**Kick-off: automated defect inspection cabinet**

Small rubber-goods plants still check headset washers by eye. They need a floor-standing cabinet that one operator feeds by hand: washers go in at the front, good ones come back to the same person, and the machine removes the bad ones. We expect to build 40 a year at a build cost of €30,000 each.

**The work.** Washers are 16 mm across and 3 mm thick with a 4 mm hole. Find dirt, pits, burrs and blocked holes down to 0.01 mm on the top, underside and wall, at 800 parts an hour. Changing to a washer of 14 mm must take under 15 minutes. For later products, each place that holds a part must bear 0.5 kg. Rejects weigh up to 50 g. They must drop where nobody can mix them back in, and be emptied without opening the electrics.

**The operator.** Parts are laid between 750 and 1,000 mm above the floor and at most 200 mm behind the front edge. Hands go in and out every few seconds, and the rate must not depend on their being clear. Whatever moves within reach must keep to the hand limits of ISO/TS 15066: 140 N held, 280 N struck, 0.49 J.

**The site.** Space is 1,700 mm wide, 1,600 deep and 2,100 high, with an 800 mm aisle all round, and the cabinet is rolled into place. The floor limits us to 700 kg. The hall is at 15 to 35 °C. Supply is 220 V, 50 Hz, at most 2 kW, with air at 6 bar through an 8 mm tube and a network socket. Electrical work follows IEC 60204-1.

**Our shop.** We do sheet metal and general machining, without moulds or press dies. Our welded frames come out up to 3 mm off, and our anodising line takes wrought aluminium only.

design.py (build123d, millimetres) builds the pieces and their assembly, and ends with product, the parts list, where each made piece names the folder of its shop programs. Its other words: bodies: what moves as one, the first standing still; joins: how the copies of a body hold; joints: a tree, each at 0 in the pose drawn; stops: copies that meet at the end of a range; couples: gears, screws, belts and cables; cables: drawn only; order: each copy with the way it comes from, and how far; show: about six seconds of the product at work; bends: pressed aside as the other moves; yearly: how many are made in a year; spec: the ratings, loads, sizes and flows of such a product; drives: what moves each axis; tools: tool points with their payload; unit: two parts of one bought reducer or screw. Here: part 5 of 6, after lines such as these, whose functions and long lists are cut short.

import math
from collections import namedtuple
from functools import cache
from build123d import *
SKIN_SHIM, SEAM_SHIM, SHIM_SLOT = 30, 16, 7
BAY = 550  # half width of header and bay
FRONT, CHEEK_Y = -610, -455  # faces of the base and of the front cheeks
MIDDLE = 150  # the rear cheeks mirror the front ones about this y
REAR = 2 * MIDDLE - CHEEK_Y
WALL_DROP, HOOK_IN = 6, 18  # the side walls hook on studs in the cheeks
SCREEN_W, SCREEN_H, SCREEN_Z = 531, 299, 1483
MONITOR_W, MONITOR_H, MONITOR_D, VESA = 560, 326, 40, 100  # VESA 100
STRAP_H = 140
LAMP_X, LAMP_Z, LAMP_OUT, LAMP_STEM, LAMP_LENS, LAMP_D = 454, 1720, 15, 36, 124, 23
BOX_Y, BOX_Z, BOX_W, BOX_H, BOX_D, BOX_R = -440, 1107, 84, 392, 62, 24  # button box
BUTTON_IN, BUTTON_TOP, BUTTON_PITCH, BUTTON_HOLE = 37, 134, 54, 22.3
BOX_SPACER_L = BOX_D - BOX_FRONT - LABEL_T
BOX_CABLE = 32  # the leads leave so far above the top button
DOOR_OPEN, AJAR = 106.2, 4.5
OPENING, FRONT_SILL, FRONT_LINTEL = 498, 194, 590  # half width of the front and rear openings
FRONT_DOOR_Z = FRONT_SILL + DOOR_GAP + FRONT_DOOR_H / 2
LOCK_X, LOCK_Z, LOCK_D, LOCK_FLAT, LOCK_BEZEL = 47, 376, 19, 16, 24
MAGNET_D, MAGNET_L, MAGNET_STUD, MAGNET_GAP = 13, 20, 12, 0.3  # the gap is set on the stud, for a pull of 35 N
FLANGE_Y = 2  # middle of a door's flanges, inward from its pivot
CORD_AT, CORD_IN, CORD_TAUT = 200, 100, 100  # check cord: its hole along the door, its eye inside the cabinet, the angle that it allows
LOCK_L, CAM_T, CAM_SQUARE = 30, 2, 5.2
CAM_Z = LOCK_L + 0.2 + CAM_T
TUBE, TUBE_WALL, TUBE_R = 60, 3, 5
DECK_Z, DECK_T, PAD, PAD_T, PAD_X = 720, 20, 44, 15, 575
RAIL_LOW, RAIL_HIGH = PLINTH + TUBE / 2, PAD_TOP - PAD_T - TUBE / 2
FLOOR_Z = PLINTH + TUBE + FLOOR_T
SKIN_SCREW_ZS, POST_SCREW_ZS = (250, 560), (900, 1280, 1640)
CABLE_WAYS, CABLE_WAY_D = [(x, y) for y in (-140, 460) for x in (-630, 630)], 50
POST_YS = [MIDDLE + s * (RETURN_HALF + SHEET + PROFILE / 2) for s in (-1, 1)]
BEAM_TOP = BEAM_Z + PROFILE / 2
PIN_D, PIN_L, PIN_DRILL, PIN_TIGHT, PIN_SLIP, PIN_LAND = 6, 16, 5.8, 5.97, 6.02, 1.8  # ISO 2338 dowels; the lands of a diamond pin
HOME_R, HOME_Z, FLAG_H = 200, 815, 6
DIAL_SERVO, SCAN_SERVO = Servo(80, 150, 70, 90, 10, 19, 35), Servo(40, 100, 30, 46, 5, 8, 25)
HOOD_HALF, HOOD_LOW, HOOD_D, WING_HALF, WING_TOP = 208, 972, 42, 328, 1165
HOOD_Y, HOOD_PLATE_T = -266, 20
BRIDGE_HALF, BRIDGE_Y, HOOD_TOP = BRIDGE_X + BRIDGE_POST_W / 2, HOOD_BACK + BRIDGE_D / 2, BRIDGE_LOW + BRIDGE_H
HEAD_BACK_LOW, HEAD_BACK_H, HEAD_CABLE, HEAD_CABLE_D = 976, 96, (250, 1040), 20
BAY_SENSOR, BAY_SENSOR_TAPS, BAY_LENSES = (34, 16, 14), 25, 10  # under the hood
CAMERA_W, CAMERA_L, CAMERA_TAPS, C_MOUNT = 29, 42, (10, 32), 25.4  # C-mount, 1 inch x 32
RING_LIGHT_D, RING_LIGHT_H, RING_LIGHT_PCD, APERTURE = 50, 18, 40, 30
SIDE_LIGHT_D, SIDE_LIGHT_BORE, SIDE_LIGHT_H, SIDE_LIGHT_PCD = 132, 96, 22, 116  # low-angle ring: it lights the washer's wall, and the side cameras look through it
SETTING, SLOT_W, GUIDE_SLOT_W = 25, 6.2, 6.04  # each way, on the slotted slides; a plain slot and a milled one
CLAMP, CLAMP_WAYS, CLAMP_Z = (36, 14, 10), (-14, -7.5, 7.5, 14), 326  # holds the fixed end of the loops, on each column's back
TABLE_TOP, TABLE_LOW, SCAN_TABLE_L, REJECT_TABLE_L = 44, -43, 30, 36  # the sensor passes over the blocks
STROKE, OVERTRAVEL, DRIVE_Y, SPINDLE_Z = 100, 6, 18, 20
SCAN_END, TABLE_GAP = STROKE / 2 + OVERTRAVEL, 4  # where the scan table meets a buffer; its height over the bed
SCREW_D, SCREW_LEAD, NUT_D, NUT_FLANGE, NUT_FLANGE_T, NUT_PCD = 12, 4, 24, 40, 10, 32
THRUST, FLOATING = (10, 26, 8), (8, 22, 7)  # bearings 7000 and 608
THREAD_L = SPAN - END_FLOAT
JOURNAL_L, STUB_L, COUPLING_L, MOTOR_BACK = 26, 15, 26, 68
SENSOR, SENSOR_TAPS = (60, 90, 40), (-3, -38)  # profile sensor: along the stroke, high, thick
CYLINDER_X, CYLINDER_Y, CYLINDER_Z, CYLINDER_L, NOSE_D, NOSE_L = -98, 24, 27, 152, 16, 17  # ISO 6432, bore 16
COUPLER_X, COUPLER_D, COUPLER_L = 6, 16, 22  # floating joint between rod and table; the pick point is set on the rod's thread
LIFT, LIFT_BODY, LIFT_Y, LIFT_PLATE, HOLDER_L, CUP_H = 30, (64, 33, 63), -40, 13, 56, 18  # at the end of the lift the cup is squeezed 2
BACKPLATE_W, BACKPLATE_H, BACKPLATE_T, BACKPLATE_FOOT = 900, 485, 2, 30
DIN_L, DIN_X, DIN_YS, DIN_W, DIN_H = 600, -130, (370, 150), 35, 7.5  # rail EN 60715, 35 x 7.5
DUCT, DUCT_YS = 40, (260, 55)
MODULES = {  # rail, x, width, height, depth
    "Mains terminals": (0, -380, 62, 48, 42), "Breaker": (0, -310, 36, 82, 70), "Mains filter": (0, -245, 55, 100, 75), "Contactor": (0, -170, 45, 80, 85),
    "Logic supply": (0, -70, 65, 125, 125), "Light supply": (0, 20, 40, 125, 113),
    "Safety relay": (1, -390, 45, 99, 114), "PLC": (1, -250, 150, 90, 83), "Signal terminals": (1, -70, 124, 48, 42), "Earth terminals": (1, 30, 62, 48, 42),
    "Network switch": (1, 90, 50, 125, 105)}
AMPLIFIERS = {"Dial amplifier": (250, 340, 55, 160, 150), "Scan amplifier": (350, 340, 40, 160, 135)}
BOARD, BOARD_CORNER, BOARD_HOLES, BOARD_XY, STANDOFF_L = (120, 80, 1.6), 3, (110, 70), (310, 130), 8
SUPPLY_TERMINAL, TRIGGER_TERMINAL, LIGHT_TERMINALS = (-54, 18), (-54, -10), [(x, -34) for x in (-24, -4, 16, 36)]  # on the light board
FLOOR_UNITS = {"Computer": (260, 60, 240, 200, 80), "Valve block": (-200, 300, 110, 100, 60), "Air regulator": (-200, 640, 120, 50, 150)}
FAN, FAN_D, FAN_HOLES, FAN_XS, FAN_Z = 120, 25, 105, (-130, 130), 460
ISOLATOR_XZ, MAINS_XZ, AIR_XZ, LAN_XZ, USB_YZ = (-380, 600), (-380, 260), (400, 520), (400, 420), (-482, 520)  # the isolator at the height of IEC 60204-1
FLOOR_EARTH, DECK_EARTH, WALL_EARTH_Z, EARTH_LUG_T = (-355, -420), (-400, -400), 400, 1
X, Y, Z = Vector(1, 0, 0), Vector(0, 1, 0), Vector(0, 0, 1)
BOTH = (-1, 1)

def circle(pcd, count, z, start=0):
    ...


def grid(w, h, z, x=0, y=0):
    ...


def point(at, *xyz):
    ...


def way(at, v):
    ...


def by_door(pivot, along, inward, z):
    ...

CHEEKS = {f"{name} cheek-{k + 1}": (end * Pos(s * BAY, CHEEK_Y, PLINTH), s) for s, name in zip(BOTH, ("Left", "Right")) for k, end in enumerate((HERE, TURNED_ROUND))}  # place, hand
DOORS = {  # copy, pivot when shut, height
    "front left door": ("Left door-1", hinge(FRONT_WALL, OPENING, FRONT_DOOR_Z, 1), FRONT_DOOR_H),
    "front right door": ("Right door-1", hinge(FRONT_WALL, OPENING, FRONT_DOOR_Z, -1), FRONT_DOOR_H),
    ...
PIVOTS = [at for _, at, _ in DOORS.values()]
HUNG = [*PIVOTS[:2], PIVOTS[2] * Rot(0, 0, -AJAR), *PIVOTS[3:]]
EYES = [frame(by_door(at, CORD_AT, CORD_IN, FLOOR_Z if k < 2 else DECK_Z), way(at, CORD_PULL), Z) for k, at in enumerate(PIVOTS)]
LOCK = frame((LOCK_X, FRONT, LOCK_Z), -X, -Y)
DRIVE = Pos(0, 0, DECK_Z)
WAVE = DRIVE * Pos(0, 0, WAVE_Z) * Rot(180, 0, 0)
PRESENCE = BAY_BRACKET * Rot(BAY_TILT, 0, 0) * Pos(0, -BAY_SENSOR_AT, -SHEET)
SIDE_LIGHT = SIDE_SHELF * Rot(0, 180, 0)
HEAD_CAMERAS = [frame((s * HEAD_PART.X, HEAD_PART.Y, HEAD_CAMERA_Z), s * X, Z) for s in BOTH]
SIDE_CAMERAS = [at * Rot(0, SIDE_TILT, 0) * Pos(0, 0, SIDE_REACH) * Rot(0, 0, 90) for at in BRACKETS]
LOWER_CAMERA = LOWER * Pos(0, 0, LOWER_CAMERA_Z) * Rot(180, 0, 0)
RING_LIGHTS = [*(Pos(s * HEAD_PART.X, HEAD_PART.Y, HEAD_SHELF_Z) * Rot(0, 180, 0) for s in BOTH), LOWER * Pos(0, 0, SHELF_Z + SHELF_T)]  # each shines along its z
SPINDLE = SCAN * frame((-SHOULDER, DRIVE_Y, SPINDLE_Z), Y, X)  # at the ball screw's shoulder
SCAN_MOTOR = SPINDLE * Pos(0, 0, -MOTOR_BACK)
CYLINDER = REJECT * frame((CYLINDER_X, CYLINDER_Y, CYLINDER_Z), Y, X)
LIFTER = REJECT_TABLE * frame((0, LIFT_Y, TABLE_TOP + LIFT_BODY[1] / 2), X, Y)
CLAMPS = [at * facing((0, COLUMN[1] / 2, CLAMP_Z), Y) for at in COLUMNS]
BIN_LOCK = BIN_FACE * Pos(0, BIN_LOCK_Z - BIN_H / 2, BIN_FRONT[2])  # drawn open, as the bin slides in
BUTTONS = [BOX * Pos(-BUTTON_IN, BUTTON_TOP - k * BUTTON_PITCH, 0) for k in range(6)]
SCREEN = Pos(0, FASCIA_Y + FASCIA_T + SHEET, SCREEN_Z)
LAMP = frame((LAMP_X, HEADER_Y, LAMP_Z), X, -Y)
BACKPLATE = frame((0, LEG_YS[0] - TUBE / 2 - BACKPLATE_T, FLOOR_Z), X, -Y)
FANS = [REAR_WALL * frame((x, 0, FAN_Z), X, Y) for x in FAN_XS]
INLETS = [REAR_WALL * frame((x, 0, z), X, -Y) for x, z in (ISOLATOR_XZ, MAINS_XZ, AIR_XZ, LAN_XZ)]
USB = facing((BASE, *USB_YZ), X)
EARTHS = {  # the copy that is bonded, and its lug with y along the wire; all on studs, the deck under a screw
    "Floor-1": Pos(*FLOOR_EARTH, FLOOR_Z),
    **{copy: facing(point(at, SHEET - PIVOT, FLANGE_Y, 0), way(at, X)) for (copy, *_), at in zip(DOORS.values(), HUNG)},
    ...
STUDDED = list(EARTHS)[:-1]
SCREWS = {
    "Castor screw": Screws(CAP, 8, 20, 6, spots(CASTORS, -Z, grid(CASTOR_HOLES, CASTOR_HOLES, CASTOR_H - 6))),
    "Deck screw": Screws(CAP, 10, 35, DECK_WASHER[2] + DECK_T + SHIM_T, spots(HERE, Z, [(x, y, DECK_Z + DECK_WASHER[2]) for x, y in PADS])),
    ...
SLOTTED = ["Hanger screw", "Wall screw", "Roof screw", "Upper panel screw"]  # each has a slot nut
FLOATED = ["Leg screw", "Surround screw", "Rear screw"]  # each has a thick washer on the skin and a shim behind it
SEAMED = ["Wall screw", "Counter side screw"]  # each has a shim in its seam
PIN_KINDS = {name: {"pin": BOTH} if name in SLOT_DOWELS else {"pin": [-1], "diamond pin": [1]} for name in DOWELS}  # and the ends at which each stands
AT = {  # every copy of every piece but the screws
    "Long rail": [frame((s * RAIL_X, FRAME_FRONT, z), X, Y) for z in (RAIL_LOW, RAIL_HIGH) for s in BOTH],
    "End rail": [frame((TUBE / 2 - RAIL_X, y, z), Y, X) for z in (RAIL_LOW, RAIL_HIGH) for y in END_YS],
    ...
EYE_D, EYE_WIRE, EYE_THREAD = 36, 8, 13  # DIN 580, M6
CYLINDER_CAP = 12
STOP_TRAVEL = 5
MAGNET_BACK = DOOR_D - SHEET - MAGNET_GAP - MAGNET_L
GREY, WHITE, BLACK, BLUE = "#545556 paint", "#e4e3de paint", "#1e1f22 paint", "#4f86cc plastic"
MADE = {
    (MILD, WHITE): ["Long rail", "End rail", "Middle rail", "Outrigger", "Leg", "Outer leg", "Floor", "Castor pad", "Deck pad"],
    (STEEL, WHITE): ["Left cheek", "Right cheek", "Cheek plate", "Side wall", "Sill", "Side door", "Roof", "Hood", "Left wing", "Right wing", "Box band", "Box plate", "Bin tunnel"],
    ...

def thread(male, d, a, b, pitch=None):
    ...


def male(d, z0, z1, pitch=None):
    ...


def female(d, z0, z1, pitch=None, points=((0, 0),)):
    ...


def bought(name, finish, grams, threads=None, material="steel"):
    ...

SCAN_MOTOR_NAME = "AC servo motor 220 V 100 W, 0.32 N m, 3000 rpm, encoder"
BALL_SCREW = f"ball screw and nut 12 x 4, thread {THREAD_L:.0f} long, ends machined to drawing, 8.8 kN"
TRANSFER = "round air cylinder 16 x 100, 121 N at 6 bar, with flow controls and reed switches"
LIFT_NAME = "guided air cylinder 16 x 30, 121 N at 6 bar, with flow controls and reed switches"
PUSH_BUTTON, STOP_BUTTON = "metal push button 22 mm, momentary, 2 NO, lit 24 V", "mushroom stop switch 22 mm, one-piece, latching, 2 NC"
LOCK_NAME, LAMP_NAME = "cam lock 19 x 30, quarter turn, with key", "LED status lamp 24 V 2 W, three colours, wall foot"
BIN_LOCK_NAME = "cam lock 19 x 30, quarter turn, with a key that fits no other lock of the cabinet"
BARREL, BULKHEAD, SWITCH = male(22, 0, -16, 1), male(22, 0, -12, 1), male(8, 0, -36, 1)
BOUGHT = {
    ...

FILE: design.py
    "End bearing outer ring": {"bought": "BEARING 608"}, "End bearing inner ring": {"bought": "BEARING 608"},
    "Lock nut": bought("bearing lock nut M10 x 1, with its locking screw", "blackened steel", 6, female(THRUST[0], 0, 8, 1)),
    "Ball screw": bought(BALL_SCREW, "bright steel", 190, [*male(SCREW_D, 0, THREAD_L, SCREW_LEAD), *male(THRUST[0], -JOURNAL_L, -14, 1)], "bearing steel"),
    "Ball nut": bought(BALL_SCREW, "grey steel", 137, female(SCREW_D, -NUT_FLANGE_T, SCAN_TABLE_L, SCREW_LEAD), "bearing steel"),
    "Buffer": bought("polyurethane buffer 15 x 20, 90 Shore A, M4 stud", "black rubber", 7, male(4, 0, -8), "TPU"),
    "Coupling": bought("clamp coupling 20 x 26, bores 8 and 8, 1.5 N m", "aluminium", 18, material="aluminium"),
    "Scan motor": bought(SCAN_MOTOR_NAME, BLACK, 380), "Scan motor rotor": bought(SCAN_MOTOR_NAME, "bright steel", 140),
    "Profile sensor": bought("laser profile sensor, 70 mm stand-off, powered over its network cable, 10 W", BLACK, 420, material="aluminium"),
    "Transfer cylinder": bought(TRANSFER, "aluminium", 110, male(NOSE_D, 0, NOSE_L, 1.5)), "Transfer rod": bought(TRANSFER, "chrome", 44, male(6, 22, 38)),
    "Nose nut": bought("cylinder nut M16 x 1.5", "zinc steel", 10, female(NOSE_D, 0, 6, 1.5)),
    "Floating joint": bought("floating joint M6 for air cylinders, 0.5 mm offset, 5 degrees", "nickel", 22, [*male(6, 0, -10), *female(6, COUPLER_L, COUPLER_L - 8)]),
    "Lift cylinder": bought(LIFT_NAME, "aluminium", 290, material="aluminium"), "Lift slider": bought(LIFT_NAME, "chrome", 190, female(6, -LIFT_PLATE, -5)),
    "Cup holder": bought("vacuum cup holder M6, side port", "nickel", 35, [*male(6, 0, 7), *female(5, -HOLDER_L, 6 - HOLDER_L)], "brass"),
    "Vacuum cup": bought("ring suction cup 12 x 8, bellows, silicone, M5 male, 3 N", "#5a9ad8 plastic", 4, male(5, 0, 4.5), "silicone"),
    "Camera": bought("area camera 20 MP, C-mount, powered over its network cable, 3 W", BLACK, 90,
                     [*female(C_MOUNT, 0, 5, 0.794), *(thread(False, 3, (-CAMERA_W / 2, 0, z), (5 - CAMERA_W / 2, 0, z)) for z in CAMERA_TAPS)], "aluminium"),
    **{name: bought(f"C-mount macro lens {focal} mm with locked focus", BLACK, 70, male(C_MOUNT, 0, 4, 0.794), "aluminium") for name, focal in (("Head lens", 25), ("Lens", 35))},  # 4.9 microns a pixel in the heads, 6 to 9 in the other views
    "Ring light": bought("LED ring light 50 mm, 24 V 3 W", BLACK, 55, female(3, 0, 10, points=circle(RING_LIGHT_PCD, 2, 0, 90)), "aluminium"),
    "Side light": bought("LED low-angle ring light 132 mm, 24 V 16 W", BLACK, 300, female(3, 0, 7, points=circle(SIDE_LIGHT_PCD, 4, 0)), "aluminium"),
    "Clamp knob": bought("knurled thumb screw DIN 464 M6 x 16", "red paint", 28, male(6, 0, -16)),
    "Monitor": bought("open-frame touch monitor 24 inch, USB, 24 V 30 W, VESA 100", "#3e4042 plastic", 4800, [thread(False, 4, (x, MONITOR_D, z), (x, MONITOR_D - 12, z)) for x, z, _ in grid(VESA, VESA, 0)]),
    "Lamp foot": bought(LAMP_NAME, "#505054 plastic", 40, male(12, 0, -9, 1), "PA6"), "Lamp lens": bought(LAMP_NAME, "#e6dfe2 plastic", 45, material="PC"),
    "Lamp nut": bought("panel nut M12 x 1", "nickel", 3, female(12, 0, -3, 1)), "Panel nut": bought("panel nut M22 x 1", "nickel", 5, female(22, 0, -3, 1)),
    "Selector": bought("selector switch 22 mm, 2 positions, 1 NO", "black plastic", 45, BARREL, "PA6"), "Button barrel": bought(PUSH_BUTTON, "chrome", 35, BARREL),
    **{f"{name} button": bought(PUSH_BUTTON, f"{colour} plastic", 3, material="PC") for name, colour in (("Start", "#5d6b62"), ("Pause", "#e08a1e"), ("Reset", "#2440c0"), ("Light", "#e8e6e0"))},
    "Stop barrel": bought(STOP_BUTTON, "black plastic", 42, BARREL, "PA6"), "Stop button": bought(STOP_BUTTON, "#d8283c plastic", 14, material="PA6"),
    "Box spacer": bought("hexagon standoff M4, tapped at both ends", "nickel", 16, [*female(4, 0, 10), *female(4, BOX_SPACER_L, BOX_SPACER_L - 10)], "brass"),
    "Pivot screw": bought("shoulder screw 6 x 6, M5, ISO 7379, with locking patch", "blackened steel", 5, male(5, 0, -8)), "Pivot washer": bought("nylon spacer 6.2 x 12 x 4", "black plastic", 1, material="PA6"),
    "Door magnet": bought("neodymium rod magnet 13 x 20, M5 stud, 60 N", "zinc steel", 22, male(5, MAGNET_BACK, MAGNET_BACK - MAGNET_STUD)),
    "Lock barrel": bought(LOCK_NAME, "black paint", 28, male(LOCK_D, 0, -LOCK_L, 1), "zinc"), "Lock plug": bought(LOCK_NAME, "zinc steel", 22, female(4, 0.1 - CAM_Z, 9 - CAM_Z), "zinc"),
    "Lock cam": bought("flat cam for a cam lock, 35 long", "zinc steel", 10),
    "Lock key": bought(LOCK_NAME, "nickel", 7, material="brass"), "Lock ring": bought("panel nut M19 x 1", "zinc steel", 3, female(LOCK_D, 0, -3, 1)),
    "Bin lock barrel": bought(BIN_LOCK_NAME, "black paint", 28, male(LOCK_D, 0, -LOCK_L, 1), "zinc"), "Bin lock plug": bought(BIN_LOCK_NAME, "zinc steel", 22, female(4, 0.1 - CAM_Z, 9 - CAM_Z), "zinc"),
    "Bin lock cam": bought("flat cam for a cam lock, 35 long", "zinc steel", 10),
    "Bin lock key": bought(BIN_LOCK_NAME, "nickel", 7, material="brass"), "Bin lock ring": bought("panel nut M19 x 1", "zinc steel", 3, female(LOCK_D, 0, -3, 1)),
    "DIN rail": bought("mounting rail EN 60715, 35 x 7.5, 600 long", "zinc steel", 200), "Cable duct": bought("slotted cable duct 40 x 40, 600 long", "grey plastic", 150, material="PVC"),
    "Mains terminals": bought("rail terminal blocks, 10 x 4 mm2, with earth", "grey plastic", 120, material="PA6"),
    "Signal terminals": bought("rail terminal blocks, 20 x 4 mm2, a fuse in each 24 V branch", "grey plastic", 240, material="PA6"),
    "Earth terminals": bought("rail earth terminal blocks, 10 x 4 mm2", "green-yellow plastic", 200, material="PA6"),
    "Breaker": bought("residual current circuit breaker 2 poles C16, 30 mA, 230 V", "white plastic", 220, material="PA6"), "Mains filter": bought("mains filter 230 V 16 A, for rail", "zinc steel", 500),
    "Contactor": bought("contactor 18 A, coil 24 V, with mirror contact", "grey plastic", 500, material="PA6"),
    "Logic supply": bought("rail power supply 24 V 480 W, 20 A", "aluminium", 1000), "Light supply": bought("rail power supply 24 V 120 W, 5 A", "aluminium", 600),
    "Safety relay": bought("programmable safety relay 24 V, six two-channel inputs, manual reset, instant and delayed outputs", "yellow plastic", 300, material="PA6"),
    "PLC": bought("PLC 24 V, 24 inputs, 16 outputs, motion bus", "dark grey plastic", 550, material="PC"),
    "Network switch": bought("network switch, 10 powered ports, 24 V 60 W", "#2c4a78 paint", 800),
    "Dial amplifier": bought("servo amplifier 220 V 750 W, 16 A peak, braking resistor, safe stop 1, safely limited speed and torque", "dark grey plastic", 1300),
    "Scan amplifier": bought("servo amplifier 220 V 100 W, 4 A peak, limit switch inputs, safe torque off", "dark grey plastic", 800),
    "Computer": bought("fanless vision computer, two network ports, USB, 24 V 100 W", BLACK, 4500, material="aluminium"),
    "Valve block": bought("valve block 24 V: two 5/2 valves, vacuum ejector with switch, dump valve", "aluminium", 900, material="aluminium"),
    "Air regulator": bought("filter regulator G1/4 with gauge and pressure switch", "aluminium", 650, material="aluminium"),
    "Fan": bought("axial fan 120 x 25, 24 V 4 W", "black plastic", 170, female(4, 0, 12, points=grid(FAN_HOLES, FAN_HOLES, 0)), "PBT"),
    "Isolator": bought("lockable mains isolator 230 V 25 A, 22 mm fixing", "red plastic", 180, BARREL, "PA6"),
    "Mains inlet": bought("mains inlet socket for a keyed plug, 230 V 20 A, 2 poles and earth, M22 x 1", "black plastic", 22, BARREL, "PA6"), "Air inlet": bought("bulkhead push-in fitting M22 x 1 for 8 mm air tube", "nickel", 60, BULKHEAD, "brass"),
    **{f"{name} socket": bought(f"panel feed-through socket {kind}, M22 x 1", "black plastic", 20, BARREL, "PA6") for name, kind in (("Network", "RJ45"), ("USB", "USB type A"))},
    "Earth lug": bought("ring terminal M6, 2.5 mm2", "tin", 2, material="copper")}
PIECES = {name: {"folder": name.lower().replace(" ", "_"), "material": material, "finish": finish} for (material, finish), names in MADE.items() for name in names} | BOUGHT
PIECES["Reject table"]["threads"] = [thread(False, 6, *((x, CYLINDER_Y, CYLINDER_Z) for x in (COUPLER_X, REJECT_TABLE_L / 2)))]


def every(*names):
    return [f"{name}-{k + 1}" for name in names for k in range(len(SCREWS[name].spots if name in SCREWS else AT[name]))]


def some(name, numbers):
    return [f"{name}-{k}" for k in numbers]


def paired(a, b, kind):
    """Joins each copy of a to the copy of b that it belongs to, in the order of both."""
    a, b = (every(n) if isinstance(n, str) else n for n in (a, b))
    return [[copy, b[k * len(b) // len(a)], kind] for k, copy in enumerate(a)]


def served(names):
    """The numbers of the nuts or shims that serve each kind of screw."""
    first, numbers = 1, {}
    for name in names:
        numbers[name] = range(first, first := first + len(SCREWS[name].spots))
    return numbers


def nearest(copy_at, *names):
    return min(((p.position - copy_at.position).length, f"{name}-{k + 1}") for name in names for k, p in enumerate(AT[name]))[1]


def on_cheeks(places):
    return [nearest(at, "Left cheek", "Right cheek") for at in places]


SLOT_NUTS, SKIN_SHIMS, SEAM_SHIMS = served(SLOTTED), served(FLOATED), served(SEAMED)
RIVET_OWNERS = ["Floor-1" if at.position.Z < FLOOR_Z + 1 else "Middle rail-1" if at.position.Z > RAIL_HIGH - TUBE / 2 else nearest(at, "Leg", "Outer leg") for at in AT["Rivet nut"]]
WALLS = ["Surround-1", "Surround-1", "Side wall-1", "Side wall-2", "Rear wall-1", "Rear wall-1"]
STOPS = ["Front door stop-1", "Front door stop-1", *every("Tall door stop", "Rear door stop", "Rear door stop")]
HEAD_SIDES = ("Head side", "Right head side")
PINNED = {"Housing": "Deck", "Nest": "Dial", "Column": "Deck", "Bed": "Column", "Block": "Scan bed", "Cylinder": "Reject bed", "Hood": "Bridge"}
JOINS = [
    # MIG welds of the base frame
    *([f"End rail-{k}", f"Long rail-{side + 2 * (k > 2)}", "weld"] for k in range(1, 5) for side in (1, 2)),
    *([rail, f"Long rail-{side}", "weld"] for rail in every("Middle rail") for side in (3, 4)),
    *([f"Outrigger-{k + 1}", other, "weld"] for k in range(8) for other in (f"Long rail-{k % 2 + 1 + 2 * (k > 3)}", f"Outer leg-{k % 4 + 1}")),
    *([f"Leg-{k + 1}", f"Long rail-{k % 2 + up}", "weld"] for k in range(4) for up in (1, 3)),
    *(["Floor-1", rail, "weld"] for rail in some("Long rail", (1, 2))), ["Bin tunnel-1", "Floor-1", "weld"],
    *paired("Castor pad", some("Long rail", (1, 2, 1, 2)), "weld"),
    *paired("Deck pad", [*some("Long rail", (3, 4)), *some("Outrigger", (5, 6, 7, 8)), *some("Middle rail", (1, 1, 2, 2))], "weld"),
    # TIG stitch welds of the skins, dressed before coating
    *paired(some("Hinge lug", range(1, 5)), ["Plinth-1", "Surround-1"] * 2, "weld"), *paired(some("Hinge lug", range(5, 13)), WALLS[2:], "weld"),
    *paired(every("Front door stop", "Tall door stop", "Rear door stop"), WALLS[1:5], "weld"), *paired(["Surround-1", "Front door stop-1"], "Plinth", "weld"),
    *paired("Sill", "Side wall", "weld"), *paired("Cheek plate", list(CHEEKS), "weld"), ["Bin front-1", "Reject bin-1", "weld"], ["Pull cup-1", "Reject bin-1", "weld"],
    ["Guard-1", "Counter-1", "weld"], ["Guard top-1", "Guard-1", "weld"], ["Box band-1", "Right cheek-1", "weld"], ["Box plate-1", "Box band-1", "weld"], ["Box plate-1", "Right cheek-1", "weld"],
    ["Left wing-1", "Hood-1", "weld"], ["Right wing-1", "Hood-1", "weld"], ["Chute flange-1", "Chute-1", "weld"],
    *(join for side in HEAD_SIDES for name in ("Head floor", "Head back", "Head shelf", "Head rib") for join in paired(name, side, "weld")),
    # Glass in optical cement; acrylic on mounting tape, which is drawn without its thickness
    *(join for side in HEAD_SIDES for join in paired(side, "Head window", "glue")), ["Fascia-1", "Fascia frame-1", "glue"], *paired(every("Trim band", "Lintel strip"), "Surround", "glue"),
    *paired("Trim strip", ["Left cheek-1", "Right cheek-1"], "glue"), *paired("Nest glass", "Nest", "glue"),
    *paired("Bin magnet", "Bin front", "glue"), *paired("Bin magnet", "Rear wall", "magnet"),
    *(join for name in ("Clinch nut", "Hook stud") for join in paired(name, on_cheeks(AT[name]), "press")),
    *paired(every("Hatch nut", "Lintel nut"), "Rear wall", "press"), *paired("Hood nut", "Hood", "press"), *paired(every("Backplate nut", "Board standoff"), "Backplate", "press"),
    *paired("Earth stud", STUDDED, "press"), ["Keeper stud-1", "Left door-1", "press"], *paired("Rivet nut", RIVET_OWNERS, "crimp"),
    *(join for name, owner in PINNED.items() for kind in PIN_KINDS[name] for join in paired(f"{name} {kind}", owner, "press")),
    *(join for kind, post in zip(PIN_KINDS["Bridge"], every("Bridge post")) for join in paired(f"Bridge {kind}", ["Deck-1", post], "press")),
    *paired("Rail pin", every("Scan bed", "Reject bed"), "press"), ["Dial pin-1", "Output hub-1", "press"], *paired("Guide pin", ["Lower post-1", "Hanger-1"], "press"),
    ["Lip seal-1", "Seal cover-1", "press"], ["End bearing outer ring-1", "End block-1", "press"],  # the screw's far end floats in the inner ring
    ["Coupling-1", "Ball screw-1", "clamp"], ["Coupling-1", "Scan motor rotor-1", "clamp"],
    *([f"{name}-1", f"DIN rail-{rail + 1}", "snap"] for name, (rail, *_) in MODULES.items()),
    ["Reject bin-1", "Floor-1", "rests"], *paired("Nest ring", "Nest glass", "rests"),
    *([washer, nearest(at, "Nest glass"), "rests"] for washer, at in zip(every("Rubber washer"), AT["Rubber washer"]))]

BODIES = {
    "frame": ["Deck-1"],
    "dial": every("Dial", "Dial pin", "Dial screw", "Home flag", "Nest", "Nest glass", "Nest ring", "Nest pin", "Nest diamond pin", "Nest screw", "Rubber washer",
                  "Output hub", "Hub screw", "Roller bearing inner ring", "Flexspline", "Clamp ring", "Flexspline screw"),
    "dial rotor": ["Toothed washer-1", *every("Dial motor rotor", "Shaft spacer", "Shaft key", "Wave generator", "End washer", "Shaft screw")],
    "scan": ["Carriage-1", *every("Scan table", "Scan table screw", "Ball nut", "Ball nut screw", "Profile sensor", "Sensor screw")],
    "scan rotor": every("Scan motor rotor", "Coupling", "Ball screw", "Lock nut", "Thrust bearing inner ring", "End bearing inner ring"),
    "transfer": ["Carriage-2", *every("Reject table", "Reject table screw", "Transfer rod", "Rod nut", "Floating joint", "Lift cylinder", "Lifter screw")],
    "lift": every("Lift slider", "Cup holder", "Vacuum cup"),
    "side cameras": [*some("Camera", range(3, 7)), *some("Lens", range(1, 5)), *every("Side slide", "Camera carrier", "Carrier screw", "Camera bracket", "Bracket screw", "Side camera screw")],
    "lower camera": ["Camera-7", "Lens-5", *every("Lower slide", "Lower camera screw")],
    **{name: [copy] for name, (copy, *_) in DOORS.items()},
    "lock": every("Lock plug", "Lock key", "Lock cam", "Cam screw"),
    "bin lock": every("Bin lock plug", "Bin lock key", "Bin lock cam", "Bin cam screw"),
    "stop button": ["Stop button-1"]}
for k, door_name in enumerate(DOORS, 2):
    BODIES[door_name] += [f"Earth stud-{k}", f"Earth lug-{k}", f"Toothed washer-{k + 1}", f"Earth nut-{k}"]
BODIES["front left door"] += every("Keeper stud")
BODIES["front right door"] += every("Lock barrel", "Lock ring")


def joint(name, kind, at, axis, span=None, on="frame", **more):
    return {"name": name, "type": kind, "on": on, "moves": name, "at": list(at.position), "axis": list(way(at, axis)), **({"range": span} if span else {}), **more}


def door_range(name):
    return [-AJAR, DOOR_OPEN - AJAR] if name == "left side door" else [0, DOOR_OPEN]


FIRST = {"front right door": {"lock": 90}, "front left door": {"lock": 90, "front right door": 90}}
JOINTS = [
    joint("dial", "hinge", AT["Roller bearing inner ring"][0], Z), joint("dial rotor", "hinge", WAVE, -Z),
    joint("scan", "slide", AT["Carriage"][0], X, [-SCAN_END, SCAN_END]), joint("scan rotor", "hinge", SPINDLE, Z),
    joint("transfer", "slide", AT["Carriage"][1], X, [0, STROKE]), joint("lift", "slide", LIFTER, -Z, [0, LIFT], on="transfer"),
    joint("side cameras", "slide", AT["Guide pin"][1], -Y, [-SETTING, SETTING], holds_by=["Clamp knob-2", "Side slide-1"]),
    joint("lower camera", "slide", LOWER_CAMERA, -Z, [-SETTING, SETTING], holds_by=["Clamp knob-1", "Lower slide-1"]),
    *(joint(name, "hinge", at, -Z, door_range(name), **({"after": FIRST[name]} if name in FIRST else {})) for name, (_, at, _) in DOORS.items()),
    joint("lock", "hinge", LOCK, Z, [0, 90], on="front right door"),
    joint("bin lock", "hinge", BIN_LOCK, Z, [0, 90]),
    joint("stop button", "slide", BUTTONS[5], -Z, [0, STOP_TRAVEL])]

# Supply rails
#   230 V 16 A: inlet, isolator, 30 mA residual current breaker, filter. From there both 24 V supplies and, through the contactor, both amplifiers.
#   Earth: a wire each to floor, deck, rear wall, hatch, surround, side walls, all four cheeks, all six doors, filter, supplies and amplifiers; the backplate through its rails.
#   24 V 20 A logic, by two cores of 4 mm2 to fused terminals: PLC, safety relay, computer, network switch, monitor, valves, switches, lamp, fans, 10 A in all.
#   24 V 5 A lights: the light board, whose four channels feed three ring lights and the side light, 1.1 A in all.
#   Air, 6 bar: inlet, regulator, valve block, 4 mm tubes to both cylinders and the cup.
# Dial motor (16 A peak) and scan motor (4 A peak): a power and an encoder cable each from its amplifier; both axes are level and have no holding brake.
# The scan slide's limit switches: to its amplifier. Bay sensor (a part is loaded; it is no guard), home and reed switches, buttons and lamp: to the PLC.
# Cameras and profile sensor: a network cable each from the switch, which powers them. Touch screen, USB socket and the plant's network socket: to the computer.
# Safety relay: two channels each from the stop button and the four door switches, and the reset button's second contact.
#   Stop button and doors: the relay shuts the dump valve's coil off at once, the amplifiers brake, and after 0.3 s it cuts their torque and drops the contactor.
# The bay is open to the hand, so the dial is safe by its power and force (ISO/TS 15066 allows a hand 140 N held, 280 N struck and 0.49 J).
#   In every mode its amplifier safely limits it to 10 degrees a second and 25 N m: 0.13 J, 45 N at the nests' tips and 56 N at their inner ends, at most 217 N as it strikes; with every nest loaded 0.18 J and at most 242 N.
#   At that torque it stops within 4 mm, even with every nest loaded, and backs off. A step takes 1.8 s at 9 degrees a second and 15 N m, which leaves 2.7 s of rest at 800 parts an hour.
#   Scan slide and picker run behind the pane, the upper panel and the switched doors.
# Fixed runs are tied to frame, posts and beams, and end in plugs or screw terminals; ties, plugs and the cores of sheathed cables are not drawn
NETWORK, SIGNAL, POWER, MOTOR, AIR, EARTH = "#4a3f8c plastic", "grey plastic", "black rubber", "#e07a1e plastic", "#3a78c8 plastic", "green-yellow plastic"
LIVE, NEUTRAL, PLUS, MINUS = "brown plastic", "light blue plastic", "red plastic", "dark blue plastic"
CABLE_BEND = 3.5  # diameters
FRONT_LEFT, FRONT_RIGHT, REAR_LEFT, REAR_RIGHT = (iter([(x + 8 * i, y + 8 * j) for j in (-0.5, 0.5, -1.5, 1.5) for i in (-1.5, -0.5, 0.5, 1.5)]) for x, y in CABLE_WAYS)  # places in each grommet
UPPER_DUCT, LOWER_DUCT = (FLOOR_Z + y for y in DUCT_YS)
AISLE = BACKPLATE_W / 2 + 12  # past the backplate's ends


def to(x=None, y=None, z=None):
    return x, y, z


def run(d, steps, body):
    """Straight lengths from point to point, with a bend at each; None keeps a coordinate."""
    points = []
    for step in steps:
        points.append(Vector(*(tuple(points[-1])[k] if v is None else v for k, v in enumerate(step))))
    ways = [(b - a).normalized() for a, b in zip(points, points[1:])]
    marks = [(points[0], ways[0])]
    for p, a, b in zip(points[1:], ways, ways[1:]):
        reach = CABLE_BEND * d * math.tan(math.radians(a.get_angle(b)) / 2)
        marks += [(p - a * reach, a), (p + b * reach, b)]
    return [[body, list(p), list(w)] for p, w in [*marks, (points[-1], ways[-1])]]


def cable(d, finish, *steps, **moving):
    """The steps lie on the frame; from their end the cable hangs in a free loop to its steps on a moving body."""
    return {"d": d, "finish": finish, "through": run(d, steps, "frame") + [mark for body, more in moving.items() for mark in run(d, more, body.replace("_", " "))]}


def terminal(name, side, x, out):
    rail, _, _, h, _ = MODULES[name]
    return point(BACKPLATE, x, DIN_YS[rail] + side * h / 2, out)


def jumper(a, xa, b, xb, out, lane, d=3, finish=POWER):
    first, last = (terminal(name, 2 * MODULES[name][0] - 1, x, out) for name, x in ((a, xa), (b, xb)))
    return cable(d, finish, first, to(z=UPPER_DUCT + 4 * lane), to(x=xb), last)


def signal(name, x, out, lane):
    return terminal(name, -1, x, out), to(z=LOWER_DUCT - 5 * lane)


def network(k):
    return terminal("Network switch", -1, 74 + 16 * (k % 3), 56 + 8 * (k // 3)), to(z=FLOOR_Z + 4 + 6 * (k % 3))


def light(k):
    return point(AT["Light board"][0], *LIGHT_TERMINALS[k], BOARD[2]), to(y=BACKPLATE.position.Y - 48), to(z=FLOOR_Z + 4 + 5 * k)


def rise(places, z):
    x, y = next(places)
    return to(x=x), to(y=y), to(z=z)


def plug(at, p, direction, lead=30):
    return point(at, *(Vector(p) + direction * lead)), point(at, *p)


def rise_to(places, *points):
    return *rise(places, points[0].Z), *points


def amplifier_plug(name, y, clear):
    x, middle, _, _, d = AMPLIFIERS[name]
    return point(BACKPLATE, x, middle + y, d), to(y=BACKPLATE.position.Y - d - clear)


def motor_socket(at, m, k, lead=40):
    return plug(at, (m.side / 2 + 12, 0, (1.6, 0.5)[k] * 0.24 * m.length - m.length), X, lead)

def over_rear_beam(end, lane):
    """Along the top of the beam, then outward into a loop that hangs down to the end."""
    side = math.copysign(1, end.X)
    return *rise(REAR_RIGHT if side > 0 else REAR_LEFT, BEAM_TOP + 4 + 6 * lane), to(y=POST_YS[1]), to(x=side * 110), to(y=end.Y), to(x=side * 150)


def behind_hood(places, x, z, lane):
    """Down behind the pane, to a head's cable hole."""
    return *rise(places, HOOD_TOP + 40 + 6 * lane), to(x=math.copysign(170 + 10 * lane, x)), to(z=z), to(x=x)


def side_camera_cable(k):
    near, end = plug(SIDE_CAMERAS[k], (0, 0, CAMERA_L + 6), Z)
    return cable(5, NETWORK, *network(2 + k), *over_rear_beam(near, k // 2), side_cameras=(near + Z * 30, near, end))


def head_cables(k, places):
    x, z = BOTH[k] * HEAD_CABLE[0], HEAD_CABLE[1]
    camera, lamp = point(HEAD_CAMERAS[k], 0, 0, CAMERA_L + 6), point(RING_LIGHTS[k], 0, RING_LIGHT_D / 2, RING_LIGHT_H / 2)
    return [cable(5, NETWORK, *network(k), *behind_hood(places, x, z + 3, 0), to(y=HOOD_Y - 50), to(camera.X, camera.Y), camera),
            cable(4, SIGNAL, *light(k), *behind_hood(places, x, z - 4, 1), to(y=lamp.Y + 40), to(z=lamp.Z), to(x=lamp.X), lamp)]


def up_column(k, n):
    """Up the back of a column, through a way of its clamp."""
    return [point(CLAMPS[k], CLAMP_WAYS[n], y, CLAMP[2] / 2) for y in (6 * n - 250, 70)]


def picker_line(n, finish, source, body, port, lead):
    (low, top), (corner, end) = up_column(1, n), plug(LIFTER, port, -Y, lead)
    return cable(4, finish, *source, *rise(REAR_LEFT, low.Z), to(y=low.Y + 50), to(x=low.X), low, top, **{body: ((corner.X, corner.Y, top.Z), corner, end)})


def earth_terminal(x):
    return point(BACKPLATE, x, DIN_YS[0], DIN_H + MODULES["Mains terminals"][4])


def earth_lug(copy, lead=30):
    return plug(EARTHS[copy], (0, 20, 2.5), Y, lead)


def earth_wire(n):
    return signal("Earth terminals", 10 + 20 * (n % 3), 14 + 5 * (n // 3), -1)


def door_earth(k, above, *steps):
    """To a place above the door's stud, close to its pivot, and from there in a loop."""
    name, (copy, pivot, _) = list(DOORS.items())[k]
    return cable(4, EARTH, *steps, by_door(pivot, 10, 50, pivot.position.Z + above), **{name: earth_lug(copy)})


def check_cord(k, name):
    """Wire rope from an eye in the cabinet to the door's lower flange; it lies in a bight while the door is shut."""
    low, bight = PIVOTS[k].position.Z - DOORS[name][2] / 2, 120
    corner, end = plug(EYES[k], (EYE_D / 2, 0, EYE_D / 2), X, 20)
    on_door = [by_door(HUNG[k], along, FLANGE_Y, z) for along, z in ((CORD_AT - bight, low + 16), (CORD_AT, low + 16), (CORD_AT, low))]
    return cable(3, "stainless steel", end, corner, corner - way(PIVOTS[k], X) * bight, **{name: on_door})


def valve_port(k):
    x, y, _, _, h = FLOOR_UNITS["Valve block"]
    return (x - 39 + 26 * (k // 2), y - 20 + 40 * (k % 2), FLOOR_Z + h), to(z=FLOOR_Z + 160 + 6 * k)


def unit_side(name, side, y, z):
    x, middle, w, *_ = FLOOR_UNITS[name]
    return Vector(x + side * w / 2, middle + y, FLOOR_Z + z)


def along_floor(aisle, end):
    return to(x=aisle), to(y=end.Y), to(x=end.X)


BARREL_SIDE, BARREL_DEEP, SWITCH_TAIL = 9.5, -28, (0, 0, -44)
BOX_WAY = (to(y=CHEEK_Y + 165), to(z=BOX_Z + BUTTON_TOP + BOX_CABLE), to(y=BOX_Y - BARREL_DEEP))
CABLES = [
    # Mains, and the wiring of the backplate
    cable(9, POWER, point(INLETS[1], 0, 0, -24), to(y=REAR - 120), to(z=ISOLATOR_XZ[1]), point(INLETS[0], 0, 0, -60)),
    cable(9, POWER, *reversed(plug(INLETS[0], (BARREL_SIDE, 0, -48), X, 50)), to(y=REAR - 200), to(y=REAR - 300, z=RAIL_HIGH - 38), to(y=120), to(x=-AISLE - 8), to(y=BACKPLATE.position.Y - 20), to(x=-390), terminal("Mains terminals", 1, -390, 20)),
    *(cable(4, EARTH, *reversed(earth_lug(k)), to(z=end.Z), end) for k, end in (("Floor-1", earth_terminal(FLOOR_EARTH[0])), ("Deck-1", earth_terminal(DECK_EARTH[0])))),
    *(door_earth(k, 130, earth_terminal(10 * k - 375), to(y=FRONT + 110), to(z=RAIL_HIGH - 18), to(x=s * (OPENING - 26)), to(z=FRONT_DOOR_Z + 130)) for k, s in enumerate(BOTH)),
    *(door_earth(k, 80, *earth_wire(k - 2), *rise(places, PIVOTS[k].position.Z + 80)) for k, places in enumerate((REAR_LEFT, REAR_RIGHT, REAR_RIGHT, REAR_LEFT), 2)),
    *(cable(4, EARTH, *earth_wire(4 + k), to(x=s * (AISLE + 24)), to(y=MIDDLE), to(x=end.X), end) for k, s in enumerate(BOTH) for _, end in [earth_lug(f"Side wall-{k + 1}")]),
    *(cable(4, EARTH, *earth_wire(6), to(x=AISLE + 24), to(y=REAR - 200), to(x=end.X), to(y=end.Y), end) for _, end in [earth_lug("Hatch-1")]),
    *(cable(4, EARTH, *earth_wire(7 + k), to(x=math.copysign(AISLE + 24, end.X)), to(y=end.Y), to(z=end.Z), end) for k, copy in enumerate(CHEEKS) for _, end in [earth_lug(copy)]),
    *(cable(4, EARTH, earth_terminal(-388), to(y=FRONT + 130), to(z=corner.Z), to(x=corner.X), corner, end) for corner, end in [earth_lug("Surround-1", 48)]),
    cable(4, EARTH, *reversed(earth_lug("Rear wall-1")), to(x=425), to(y=110), to(z=RAIL_HIGH - 58), to(x=-AISLE), to(y=BACKPLATE.position.Y - 26), to(x=-402), terminal("Mains terminals", 1, -402, 26)),
    *(jumper(*ends, out + 4 * core, 1, 3.4, finish) for core, finish in enumerate((LIVE, NEUTRAL)) for *ends, out in (  # 2.5 mm2
        ("Mains terminals", -370, "Breaker", -310, 13), ("Breaker", -310, "Mains filter", -250, 29), ("Mains filter", -230, "Contactor", -170, 13),
        ("Mains filter", -230, "Logic supply", -70, 21), ("Mains filter", -230, "Light supply", 10, 29))),
    *(jumper("Earth terminals", *ends, 2, 3.4, EARTH) for ends in ((10, "Mains terminals", -390, 14), (10, "Mains filter", -270, 20), (30, "Logic supply", -50, 14), (50, "Light supply", 10, 14))),
    *(cable(3.4, EARTH, terminal("Earth terminals", 1, 50, out), to(z=UPPER_DUCT), to(x=185), to(z=UPPER_DUCT - 35), to(x=x), point(BACKPLATE, x, y - h / 2, out))
      for out, (x, y, _, h, _) in zip((14, 26), AMPLIFIERS.values())),
    *(jumper("Logic supply", -70, "Signal terminals", -110, out, 0, 4.2, finish) for out, finish in ((12.5, PLUS), (17, MINUS))),  # 4 mm2
    *(jumper(*wire) for wire in (
        ("Signal terminals", -90, "PLC", -190, 26, -1), ("Signal terminals", -70, "Safety relay", -390, 20, -1), ("Safety relay", -390, "Contactor", -170, 32, 0),
        ("Signal terminals", -30, "Network switch", 70, 14, 1, 5), ("PLC", -210, "Network switch", 90, 36, -1))),
    *(cable(8, POWER, terminal("Contactor", 1, -170, out), to(z=RAIL_HIGH - 10), to(x=x), point(BACKPLATE, x, y + h / 2, out)) for out, (x, y, _, h, _) in zip((40, 50), AMPLIFIERS.values())),
    *(cable(3, SIGNAL, terminal(name, 1, x, out), to(z=UPPER_DUCT + 5), to(x=AMPLIFIERS["Dial amplifier"][0] - AMPLIFIERS["Dial amplifier"][2] / 2)) for name, x, out in (("Safety relay", -390, 38), ("PLC", -250, 32))),
    *(cable(3, SIGNAL, *(point(BACKPLATE, x + s * w / 2, y, out) for s, (x, y, w, *_) in zip((1, -1), AMPLIFIERS.values()))) for out in (90, 100)),
    cable(3, POWER, terminal("Light supply", -1, 30, 20), to(z=UPPER_DUCT), to(x=200), to(z=FLOOR_Z + BOARD_XY[1] + SUPPLY_TERMINAL[1]), to(x=BOARD_XY[0] + SUPPLY_TERMINAL[0]), point(AT["Light board"][0], *SUPPLY_TERMINAL, BOARD[2])),
    cable(3, SIGNAL, *signal("PLC", -190, 32, -1), to(x=200), to(z=FLOOR_Z + BOARD_XY[1] + TRIGGER_TERMINAL[1]), to(x=BOARD_XY[0] + TRIGGER_TERMINAL[0]), point(AT["Light board"][0], *TRIGGER_TERMINAL, BOARD[2])),
    # Motors: power, then encoder
    *(cable(d, finish, *amplifier_plug("Dial amplifier", 50 * k - 50, 40), to(x=AISLE), to(y=0), to(z=end.Z), end) for k, (d, finish) in enumerate(((8, MOTOR), (6, NETWORK))) for _, end in [motor_socket(DRIVE, DIAL_SERVO, k)]),
    *(cable(6, finish, *amplifier_plug("Scan amplifier", 50 * k - 50, 30), to(x=AISLE + 14), to(y=-330), *rise_to(REAR_RIGHT, *motor_socket(SCAN_MOTOR, SCAN_SERVO, k))) for k, finish in enumerate((MOTOR, NETWORK))),
    # Cameras, lights and the profile sensor
    *head_cables(0, FRONT_LEFT), *head_cables(1, FRONT_RIGHT), *(side_camera_cable(k) for k in range(4)),
    cable(5, NETWORK, *network(6), to(x=AISLE + 18), to(y=120), to(z=540), to(y=180), lower_camera=plug(LOWER_CAMERA, (0, 0, CAMERA_L + 6), Z, 20)),
    cable(5, NETWORK, *network(7), *rise_to(REAR_RIGHT, *up_column(0, 1)), scan=plug(AT["Profile sensor"][0], (-18, 17, SENSOR[2] / 2), Y, 50)),
    cable(4, SIGNAL, *light(2), *rise_to(REAR_RIGHT, *plug(RING_LIGHTS[2], (RING_LIGHT_D / 2, 0, RING_LIGHT_H / 2), X, 60))),
    *(cable(4, SIGNAL, *light(3), *rise(REAR_RIGHT, DECK_Z + 20), to(y=corner.Y), to(x=corner.X), corner, end)
      for corner, end in [plug(SIDE_LIGHT * Rot(0, 0, 120), (SIDE_LIGHT_D / 2, 0, SIDE_LIGHT_H / 2), X, 55)]),
    # Switches
    cable(3, SIGNAL, *signal("Signal terminals", -110, 14, 0), *rise(FRONT_LEFT, DECK_Z + 25), to(x=-60), to(0, -HOME_R), point(AT["Proximity switch"][0], *SWITCH_TAIL)),
    *(cable(3, SIGNAL, *signal("Signal terminals", -30, 26, 0), *behind_hood(FRONT_RIGHT, HEAD_CABLE[0] + 6, HEAD_CABLE[1], 2), to(y=HOOD_Y + HOOD_D + 9), to(z=corner.Z), to(x=corner.X), corner, end)
      for corner, end in [plug(PRESENCE, (0, BAY_SENSOR[1] / 2, -BAY_SENSOR[2] / 2), Y, 6)]),
    *(cable(3, SIGNAL, *amplifier_plug("Scan amplifier", 44 + 12 * k, 30), to(x=AISLE + 14), to(y=-330), *rise_to(REAR_RIGHT, *plug(at, SWITCH_TAIL, -Z, 45))) for k, at in enumerate(AT["Proximity switch"][1:])),
    *(cable(3, SIGNAL, *signal("Signal terminals", -110, 20 + 6 * k, 0), *rise_to(REAR_LEFT, *plug(CYLINDER, (0, 13, z), Y))) for k, z in enumerate((26 - CYLINDER_L, -26))),
    *(cable(3, SIGNAL, *signal("Safety relay", -390, 14 + 5 * k, 3), *rise_to(places, *plug(at, SWITCH_TAIL, -Z, 20 + 6 * k)))
      for k, (at, places) in enumerate(zip(AT["Door switch"], (FRONT_LEFT, FRONT_RIGHT, REAR_RIGHT, REAR_LEFT)))),
    # Buttons, screen, lamp, computer and fans
    cable(5, SIGNAL, *signal("PLC", -210, 32, 1), *rise(FRONT_RIGHT, HOOD_TOP + 70), to(x=BAY - BUTTON_IN), *BOX_WAY, point(BUTTONS[0], 0, BARREL_SIDE, BARREL_DEEP)),
    *(cable(5, SIGNAL, point(a, 0, -BARREL_SIDE, BARREL_DEEP), point(b, 0, BARREL_SIDE, BARREL_DEEP)) for a, b in zip(BUTTONS, BUTTONS[1:5])),
    cable(4, SIGNAL, *signal("Safety relay", -390, 36, 2), *rise(FRONT_RIGHT, HOOD_TOP + 90), to(x=BAY - BUTTON_IN - 26), *BOX_WAY, *plug(BUTTONS[5], (-BARREL_SIDE, 0, BARREL_DEEP), -X, 26 - BARREL_SIDE)),
    cable(3, SIGNAL, *signal("Safety relay", -370, 20, 2), *rise(FRONT_RIGHT, HOOD_TOP + 96), to(x=BAY - BUTTON_IN - 21), *BOX_WAY, *plug(BUTTONS[3], (-BARREL_SIDE, 0, BARREL_DEEP), -X, 21 - BARREL_SIDE)),
    *(cable(d, POWER, *source, *rise(FRONT_RIGHT, SCREEN_Z + STRAP_H / 2 + 20 + 8 * k), to(x=160 + 40 * k), to(y=SCREEN.position.Y + MONITOR_D))  # touch and 24 V
      for k, (d, source) in enumerate(((6, [unit_side("Computer", 1, -70, 30)]), (4, [unit_side("Computer", 1, -50, 30)]), (4, signal("Signal terminals", -50, 14, 1))))),
    cable(5, NETWORK, point(INLETS[3], 0, 0, -24), to(y=REAR - 155), to(x=0), to(z=FLOOR_Z + 30), to(y=FLOOR_UNITS["Computer"][1]), unit_side("Computer", -1, 0, 30)),
    cable(5, POWER, point(USB, 0, 0, -24), to(x=AISLE + 33), to(z=FLOOR_Z + 30), to(y=FLOOR_UNITS["Computer"][1] + 40), unit_side("Computer", 1, 40, 30)),
    cable(4, SIGNAL, *signal("PLC", -230, 26, 1), *rise(FRONT_RIGHT, LAMP_Z), to(x=LAMP_X), point(LAMP, 0, 0, -9)),
    cable(6, POWER, *signal("Signal terminals", -50, 20, 1), *along_floor(AISLE, unit_side("Computer", 1, 0, 0))),
    cable(5, NETWORK, *network(8), *along_floor(AISLE, unit_side("Computer", 1, -30, 0))),
    *(cable(3, POWER, *signal("Signal terminals", -70, 14 + 6 * k, 2), to(x=AISLE + 6 + 5 * k), to(y=end.Y - 30 * k - 30), to(x=end.X), to(y=end.Y), end) for k, at in enumerate(FANS) for end in [point(at, 0, FAN / 2, FAN_D / 2)]),
    # Air
    cable(8, AIR, point(INLETS[2], 0, 0, 26), to(y=REAR - 50), to(x=FLOOR_UNITS["Air regulator"][0]), to(z=FLOOR_Z + 100), to(y=FLOOR_UNITS["Air regulator"][1] + FLOOR_UNITS["Air regulator"][3] / 2)),
    cable(8, AIR, unit_side("Air regulator", -1, 0, 100), to(x=-300), to(y=FLOOR_UNITS["Valve block"][1]), to(z=FLOOR_Z + 12), unit_side("Valve block", -1, 0, 12)),
    cable(5, SIGNAL, *signal("PLC", -310, 32, 1), to(x=-AISLE), to(y=200), to(x=-213), to(y=FLOOR_UNITS["Valve block"][1] - 46)),
    cable(4, SIGNAL, *signal("Safety relay", -370, 14, 1), to(x=-AISLE - 12), to(y=185), to(x=FLOOR_UNITS["Valve block"][0] + 39), to(y=FLOOR_UNITS["Valve block"][1] - 46)),  # the dump valve
    cable(3, SIGNAL, *signal("PLC", -290, 26, 1), to(x=-AISLE - 6), to(y=170), to(x=-110), to(y=FLOOR_UNITS["Air regulator"][1]), to(z=FLOOR_Z + 100), unit_side("Air regulator", 1, 0, 100)),
    *(cable(4, AIR, *valve_port(k), *rise_to(REAR_LEFT, *plug(CYLINDER, (15, 0, z), X))) for k, z in enumerate((-CYLINDER_CAP / 2, CYLINDER_CAP / 2 - CYLINDER_L))),
    picker_line(0, AIR, valve_port(2), "transfer", (0, -LIFT_BODY[1] / 2 - 6, 8), 32), picker_line(1, AIR, valve_port(3), "transfer", (0, -LIFT_BODY[1] / 2 - 6, 55), 20),
    picker_line(2, AIR, valve_port(4), "lift", (0, -14, -LIFT_PLATE - 9), 47), picker_line(3, SIGNAL, signal("Signal terminals", -90, 26, 0), "transfer", (0, -LIFT_BODY[1] / 2, 30), 32),
    # Doors
    *(check_cord(k, name) for k, name in enumerate(DOORS))]


def put(copies, direction, travel):
    return [{"put": every(copies) if isinstance(copies, str) else copies, "from": list(direction), "travel": travel}]


def fit(name, direction=Z, travel=60, numbers=None, also=()):
    """Steps that bring copies in along a direction of their own; those that come the same way share a step."""
    places, ways = SCREWS[name].spots if name in SCREWS else AT[name], {}
    for k in numbers or range(1, len(places) + 1):
        ways.setdefault(tuple(round(v, 4) + 0.0 for v in way(places[k - 1], direction)), []).extend(f"{n}-{k}" for n in (name, *also))
    return [step for direction, copies in ways.items() for step in put(copies, direction, travel)]


def drive(*names, numbers=None):
    return [step for name in names for step in fit(name, Z, SCREWS[name].length + 5, numbers)]


def lead_in(name, numbers, *moves):
    return [{"put": some(name, numbers), "path": [list(m) for m in moves]}]


def group(name, steps, *moves):
    return [{"group": name, "steps": steps}, {"put": [f"@{name}"], "path": [list(m) for m in moves]}]


def slide_in(name, numbers, direction, travel):
    return put(some("Slot nut", [SLOT_NUTS[name][k] for k in numbers]), direction, travel)


def dowels(name, numbers=None):
    return [step for kind in PIN_KINDS[name] for step in fit(f"{name} {kind}", Z, PIN_L, numbers)]


def earth_stud(copy):
    return fit("Earth stud", -Z, 15, [STUDDED.index(copy) + 1])


def earth(copy):
    k = list(EARTHS).index(copy) + 1
    return [*fit("Earth lug", Z, 15, [k]), *fit("Toothed washer", Z, 15, [k + 1]), *(fit("Earth nut", Z, 15, [k]) if copy in STUDDED else drive("Earth screw"))]


def hang_door(k, outward):
    name, (copy, *_) = list(DOORS.items())[k]
    return group(name, [*put([copy], Z, 10), *earth_stud(copy), *earth(copy), *(fit("Keeper stud", -Z, 15) if k == 0 else [])], outward * 120)


def hang_doors(numbers, trim=()):
    """Lugs and stop are welded behind the wall; each door then comes from outside, and its pivots go in from within it."""
    inward, each = way(PIVOTS[numbers[0]], Y), [k + 1 for k in numbers]
    lugs = [2 * k + n for k in numbers for n in (1, 2)]
    return [*put(some("Hinge lug", lugs), inward, 60), *put([STOPS[numbers[0]]], inward, 60), *trim,
            *fit("Door magnet", Z, 40, each), *fit("Magnet nut", Z, 10, each), *put(some("Pivot washer", each), Z, 20),
            *(step for k in numbers for step in hang_door(k, -inward)), *fit("Pivot screw", Z, 30, lugs)]


def camera(k):
    return [*fit("Camera", X, 20, [k]), *(fit("Lens", -Z, 20, [k - 2]) if k > 2 else fit("Head lens", -Z, 20, [k]))]


def head(k):
    two, four = (2 * k - 1, 2 * k), range(4 * k - 3, 4 * k + 1)
    arm = group(f"head camera {k}", [*put([f"Camera arm-{k}"], Z, 10), *camera(k), *drive("Head camera screw", numbers=two)], -Y * 260)
    shell = [*put([f"Head floor-{k}"], Z, 10), *put([f"{side}-{k}" for side in HEAD_SIDES], Z, 220), *put([f"Head back-{k}"], Y, 30), *put([f"Head shelf-{k}"], Z, 180),
             *put(some("Head rib", two), Z, 60), *put([f"Ring light-{k}"], -Y, 160), *drive("Head light screw", numbers=two)]
    return [*group(f"head {k}", shell, -Y * 300), *drive("Head screw", numbers=four), *arm, *drive("Arm screw", numbers=two), *put([f"Head window-{k}"], -Y, 60),
            *fit("Head lid", Z, 20, [k]), *drive("Lid screw", numbers=four)]


def shim_skin(name, picked=None):
    """The skin is set true; its shims are peeled to the gaps and slid in, and washers and screws follow."""
    picked = picked or range(1, len(SCREWS[name].spots) + 1)
    own = [SKIN_SHIMS[name][k - 1] for k in picked]
    return [*fit("Skin shim", X, 2 * SKIN_SHIM, own), *fit("Skin washer", Z, 50, own), *fit(name, Z, 50, picked)]


def cheek(copy, more=()):
    at, hand = CHEEKS[copy]
    nuts, hooks, plates, screwed = ([n + 1 for n, owner in enumerate(on_cheeks(places)) if owner == copy] for places in (AT["Clinch nut"], AT["Hook stud"], AT["Cheek plate"], SCREWS["Leg screw"].spots))
    steps = [*put([copy], Z, 10), *fit("Clinch nut", Z, 8, nuts), *fit("Hook stud", -Z, 15, hooks), *earth_stud(copy), *fit("Cheek plate", Y, 100, plates), *earth(copy), *more]
    return [*group(copy.replace("-", " "), steps, way(at, X) * hand * 320), *shim_skin("Leg screw", screwed)]


def slide_unit(k, bed):
    return [*put(bed, Z, 10), *fit("Rail pin", Z, 15, (2 * k - 1, 2 * k)), *fit("Rail", Z, 30, [k], also=["Carriage"]), *drive("Rail screw", numbers=range(4 * k - 3, 4 * k + 1))]


def mount_unit(k, name, steps, at):
    return [*group(name, steps, way(at, Z) * 20, Z * 300), *drive("Bed screw", numbers=range(4 * k - 3, 4 * k + 1))]


def side_wall(k, side):
    """It hangs on the cheeks' studs until its screws go in."""
    copy = f"Side wall-{k}"
    steps = [*put([copy], Z, 10), *earth_stud(copy), *hang_doors((k + 1,), fit("Sill", Y, 80, [k])), *earth(copy), *fit("Door switch", -Z, 50, [k]), *fit("Switch nut", Z, 30, [k + 3])]
    return group(f"side wall {k}", steps, Z * WALL_DROP, X * side * 150)


def wall_screws():
    """Once header and rear wall have set the cheeks: corner by corner, through the open top."""
    places, n = SCREWS["Wall screw"].spots, len(POST_SCREW_ZS)
    steps = []
    for k in range(0, 4 * n, n):
        corner, off, inward = range(k + 1, k + n + 1), way(places[k], Z) * 120, X * math.copysign(1, -places[k].position.X)
        steps += [*lead_in("Seam shim", corner, inward * 24, off, inward * 56, Z * 960), *lead_in("Wall screw", corner, off, inward * 80, Z * 960)]
    return steps


ALONG = way(SPINDLE, Z)
ORDER = [
    *put(some("Long rail", (1, 2)), Z, 70), *put(some("End rail", (1, 2)), Z, 70), *put(some("Outrigger", range(1, 5)), Z, 70), *put("Castor pad", -Z, 30),
    *group("floor", [*put("Floor", Z, 10), *earth_stud("Floor-1"), *put("Bin tunnel", Z, 20)], Z * 30),
    *put("Leg", Z, 60), *put("Outer leg", Z, 80), *put(some("Long rail", (3, 4)), Z, 70), *put(some("End rail", (3, 4)), Z, 70), *put("Middle rail", Z, 70),
    *put(some("Outrigger", range(5, 9)), Z, 70), *put("Deck pad", Z, 30), *fit("Rivet nut", Z, 15),
    *(step for k in range(1, 5) for step in fit("Castor", -Z, 30, [k], also=["Castor wheel", "Castor thumb wheel"])), *drive("Castor screw"),
    *group("backplate", [*put("Backplate", Z, 10), *fit("Board standoff", -Z, 15), *fit("Backplate nut", Z, 8), *fit("DIN rail"), *drive("DIN rail screw"), *fit("Cable duct"), *drive("Duct screw"),
                         *put(every(*MODULES, *AMPLIFIERS, "Light board"), -Y, 180), *drive("Amplifier screw", "Board screw")], -Y * 8, Z * 560),
    *drive("Backplate screw"), *put(every(*FLOOR_UNITS), Z, 200), *drive("Unit screw"), *earth("Floor-1"), *fit("Eye bolt", Z, 20, (1, 2)),
    *put("Deck shim", Z, 10),
    *group("deck", [*put("Deck", Z, 10), *dowels("Housing"), *dowels("Column"), *dowels("Bridge", [1]), *put("Grommet", Z, 30), *put("Post", Z, 30), *drive("Post screw"),
                    *put(every("Column", "Lower post", "Light post", "Bridge post", "Guard foot"), Z, 30), *dowels("Bed"), *dowels("Bridge", [2]),
                    *drive("Column screw", "Lower post screw", "Light post screw", "Bridge foot screw", "Guard foot screw"),
                    *fit("Cable clamp", Z, 15), *drive("Cable clamp screw"), *fit("Eye bolt", Z, 20, range(3, 7)), *earth("Deck-1")], Z * 60), *put("Deck washer", Z, 10), *drive("Deck screw"),
    *group("dial drive", [
        *put("Drive housing", Z, 10), *put("Circular spline", Z, 80), *drive("Spline screw"),
        *put(every("Roller bearing outer ring", "Roller bearing inner ring"), Z, 40), *drive("Outer ring screw"), *put("Output hub", Z, 50), *drive("Hub screw"),
        *group("seal", [*put("Seal cover", Z, 10), *put("Lip seal", Z, 20)], Z * 50), *drive("Cover screw"),
        *put("Flexspline", -Z, 70), *put("Clamp ring", -Z, 70), *drive("Flexspline screw"),
        *group("dial motor", [*put(every("Dial motor", "Dial motor rotor"), Z, 10), *put("Motor adapter", Z, 50), *drive("Dial motor screw"), *put("Shaft spacer", Z, 40), *fit("Shaft key", Z, 15),
                              *put("Wave generator", Z, 40), *put("End washer", Z, 10), *put(["Toothed washer-1"], Z, 10), *drive("Shaft screw")], -Z * 70),
        *drive("Adapter screw"), *put("Dial pin", Z, 20)], Z * 200), *drive("Housing screw"),
    *put("Home bracket", Z, 30), *drive("Home screw"), *put(["Proximity switch-1"], Z, 50), *put(["Switch nut-1"], Z, 30),
    *group("chute", [*put("Chute", Z, 10), *put("Chute flange", Z, 160)], Z * 460), *drive("Chute screw"),
    *group("lower camera", [*put("Lower slide", Z, 10), *camera(7), *drive("Lower camera screw")], Z * 120), *fit("Guide pin", -Z, 20, [1]), *fit("Clamp knob", Z, 20, [1]),
    *group("lower light", [*put("Light shelf", Z, 10), *put(["Ring light-3"], Z, 20), *drive("Lower light screw")], Z * 30), *drive("Shelf screw"),
    *group("dial", [*put("Dial", Z, 10), *drive("Home flag"), *dowels("Nest"), *put("Nest", Z, 20), *drive("Nest screw"), *put("Nest glass", Z, 10), *put("Nest ring", Z, 10)], Z * 60), *drive("Dial screw"),
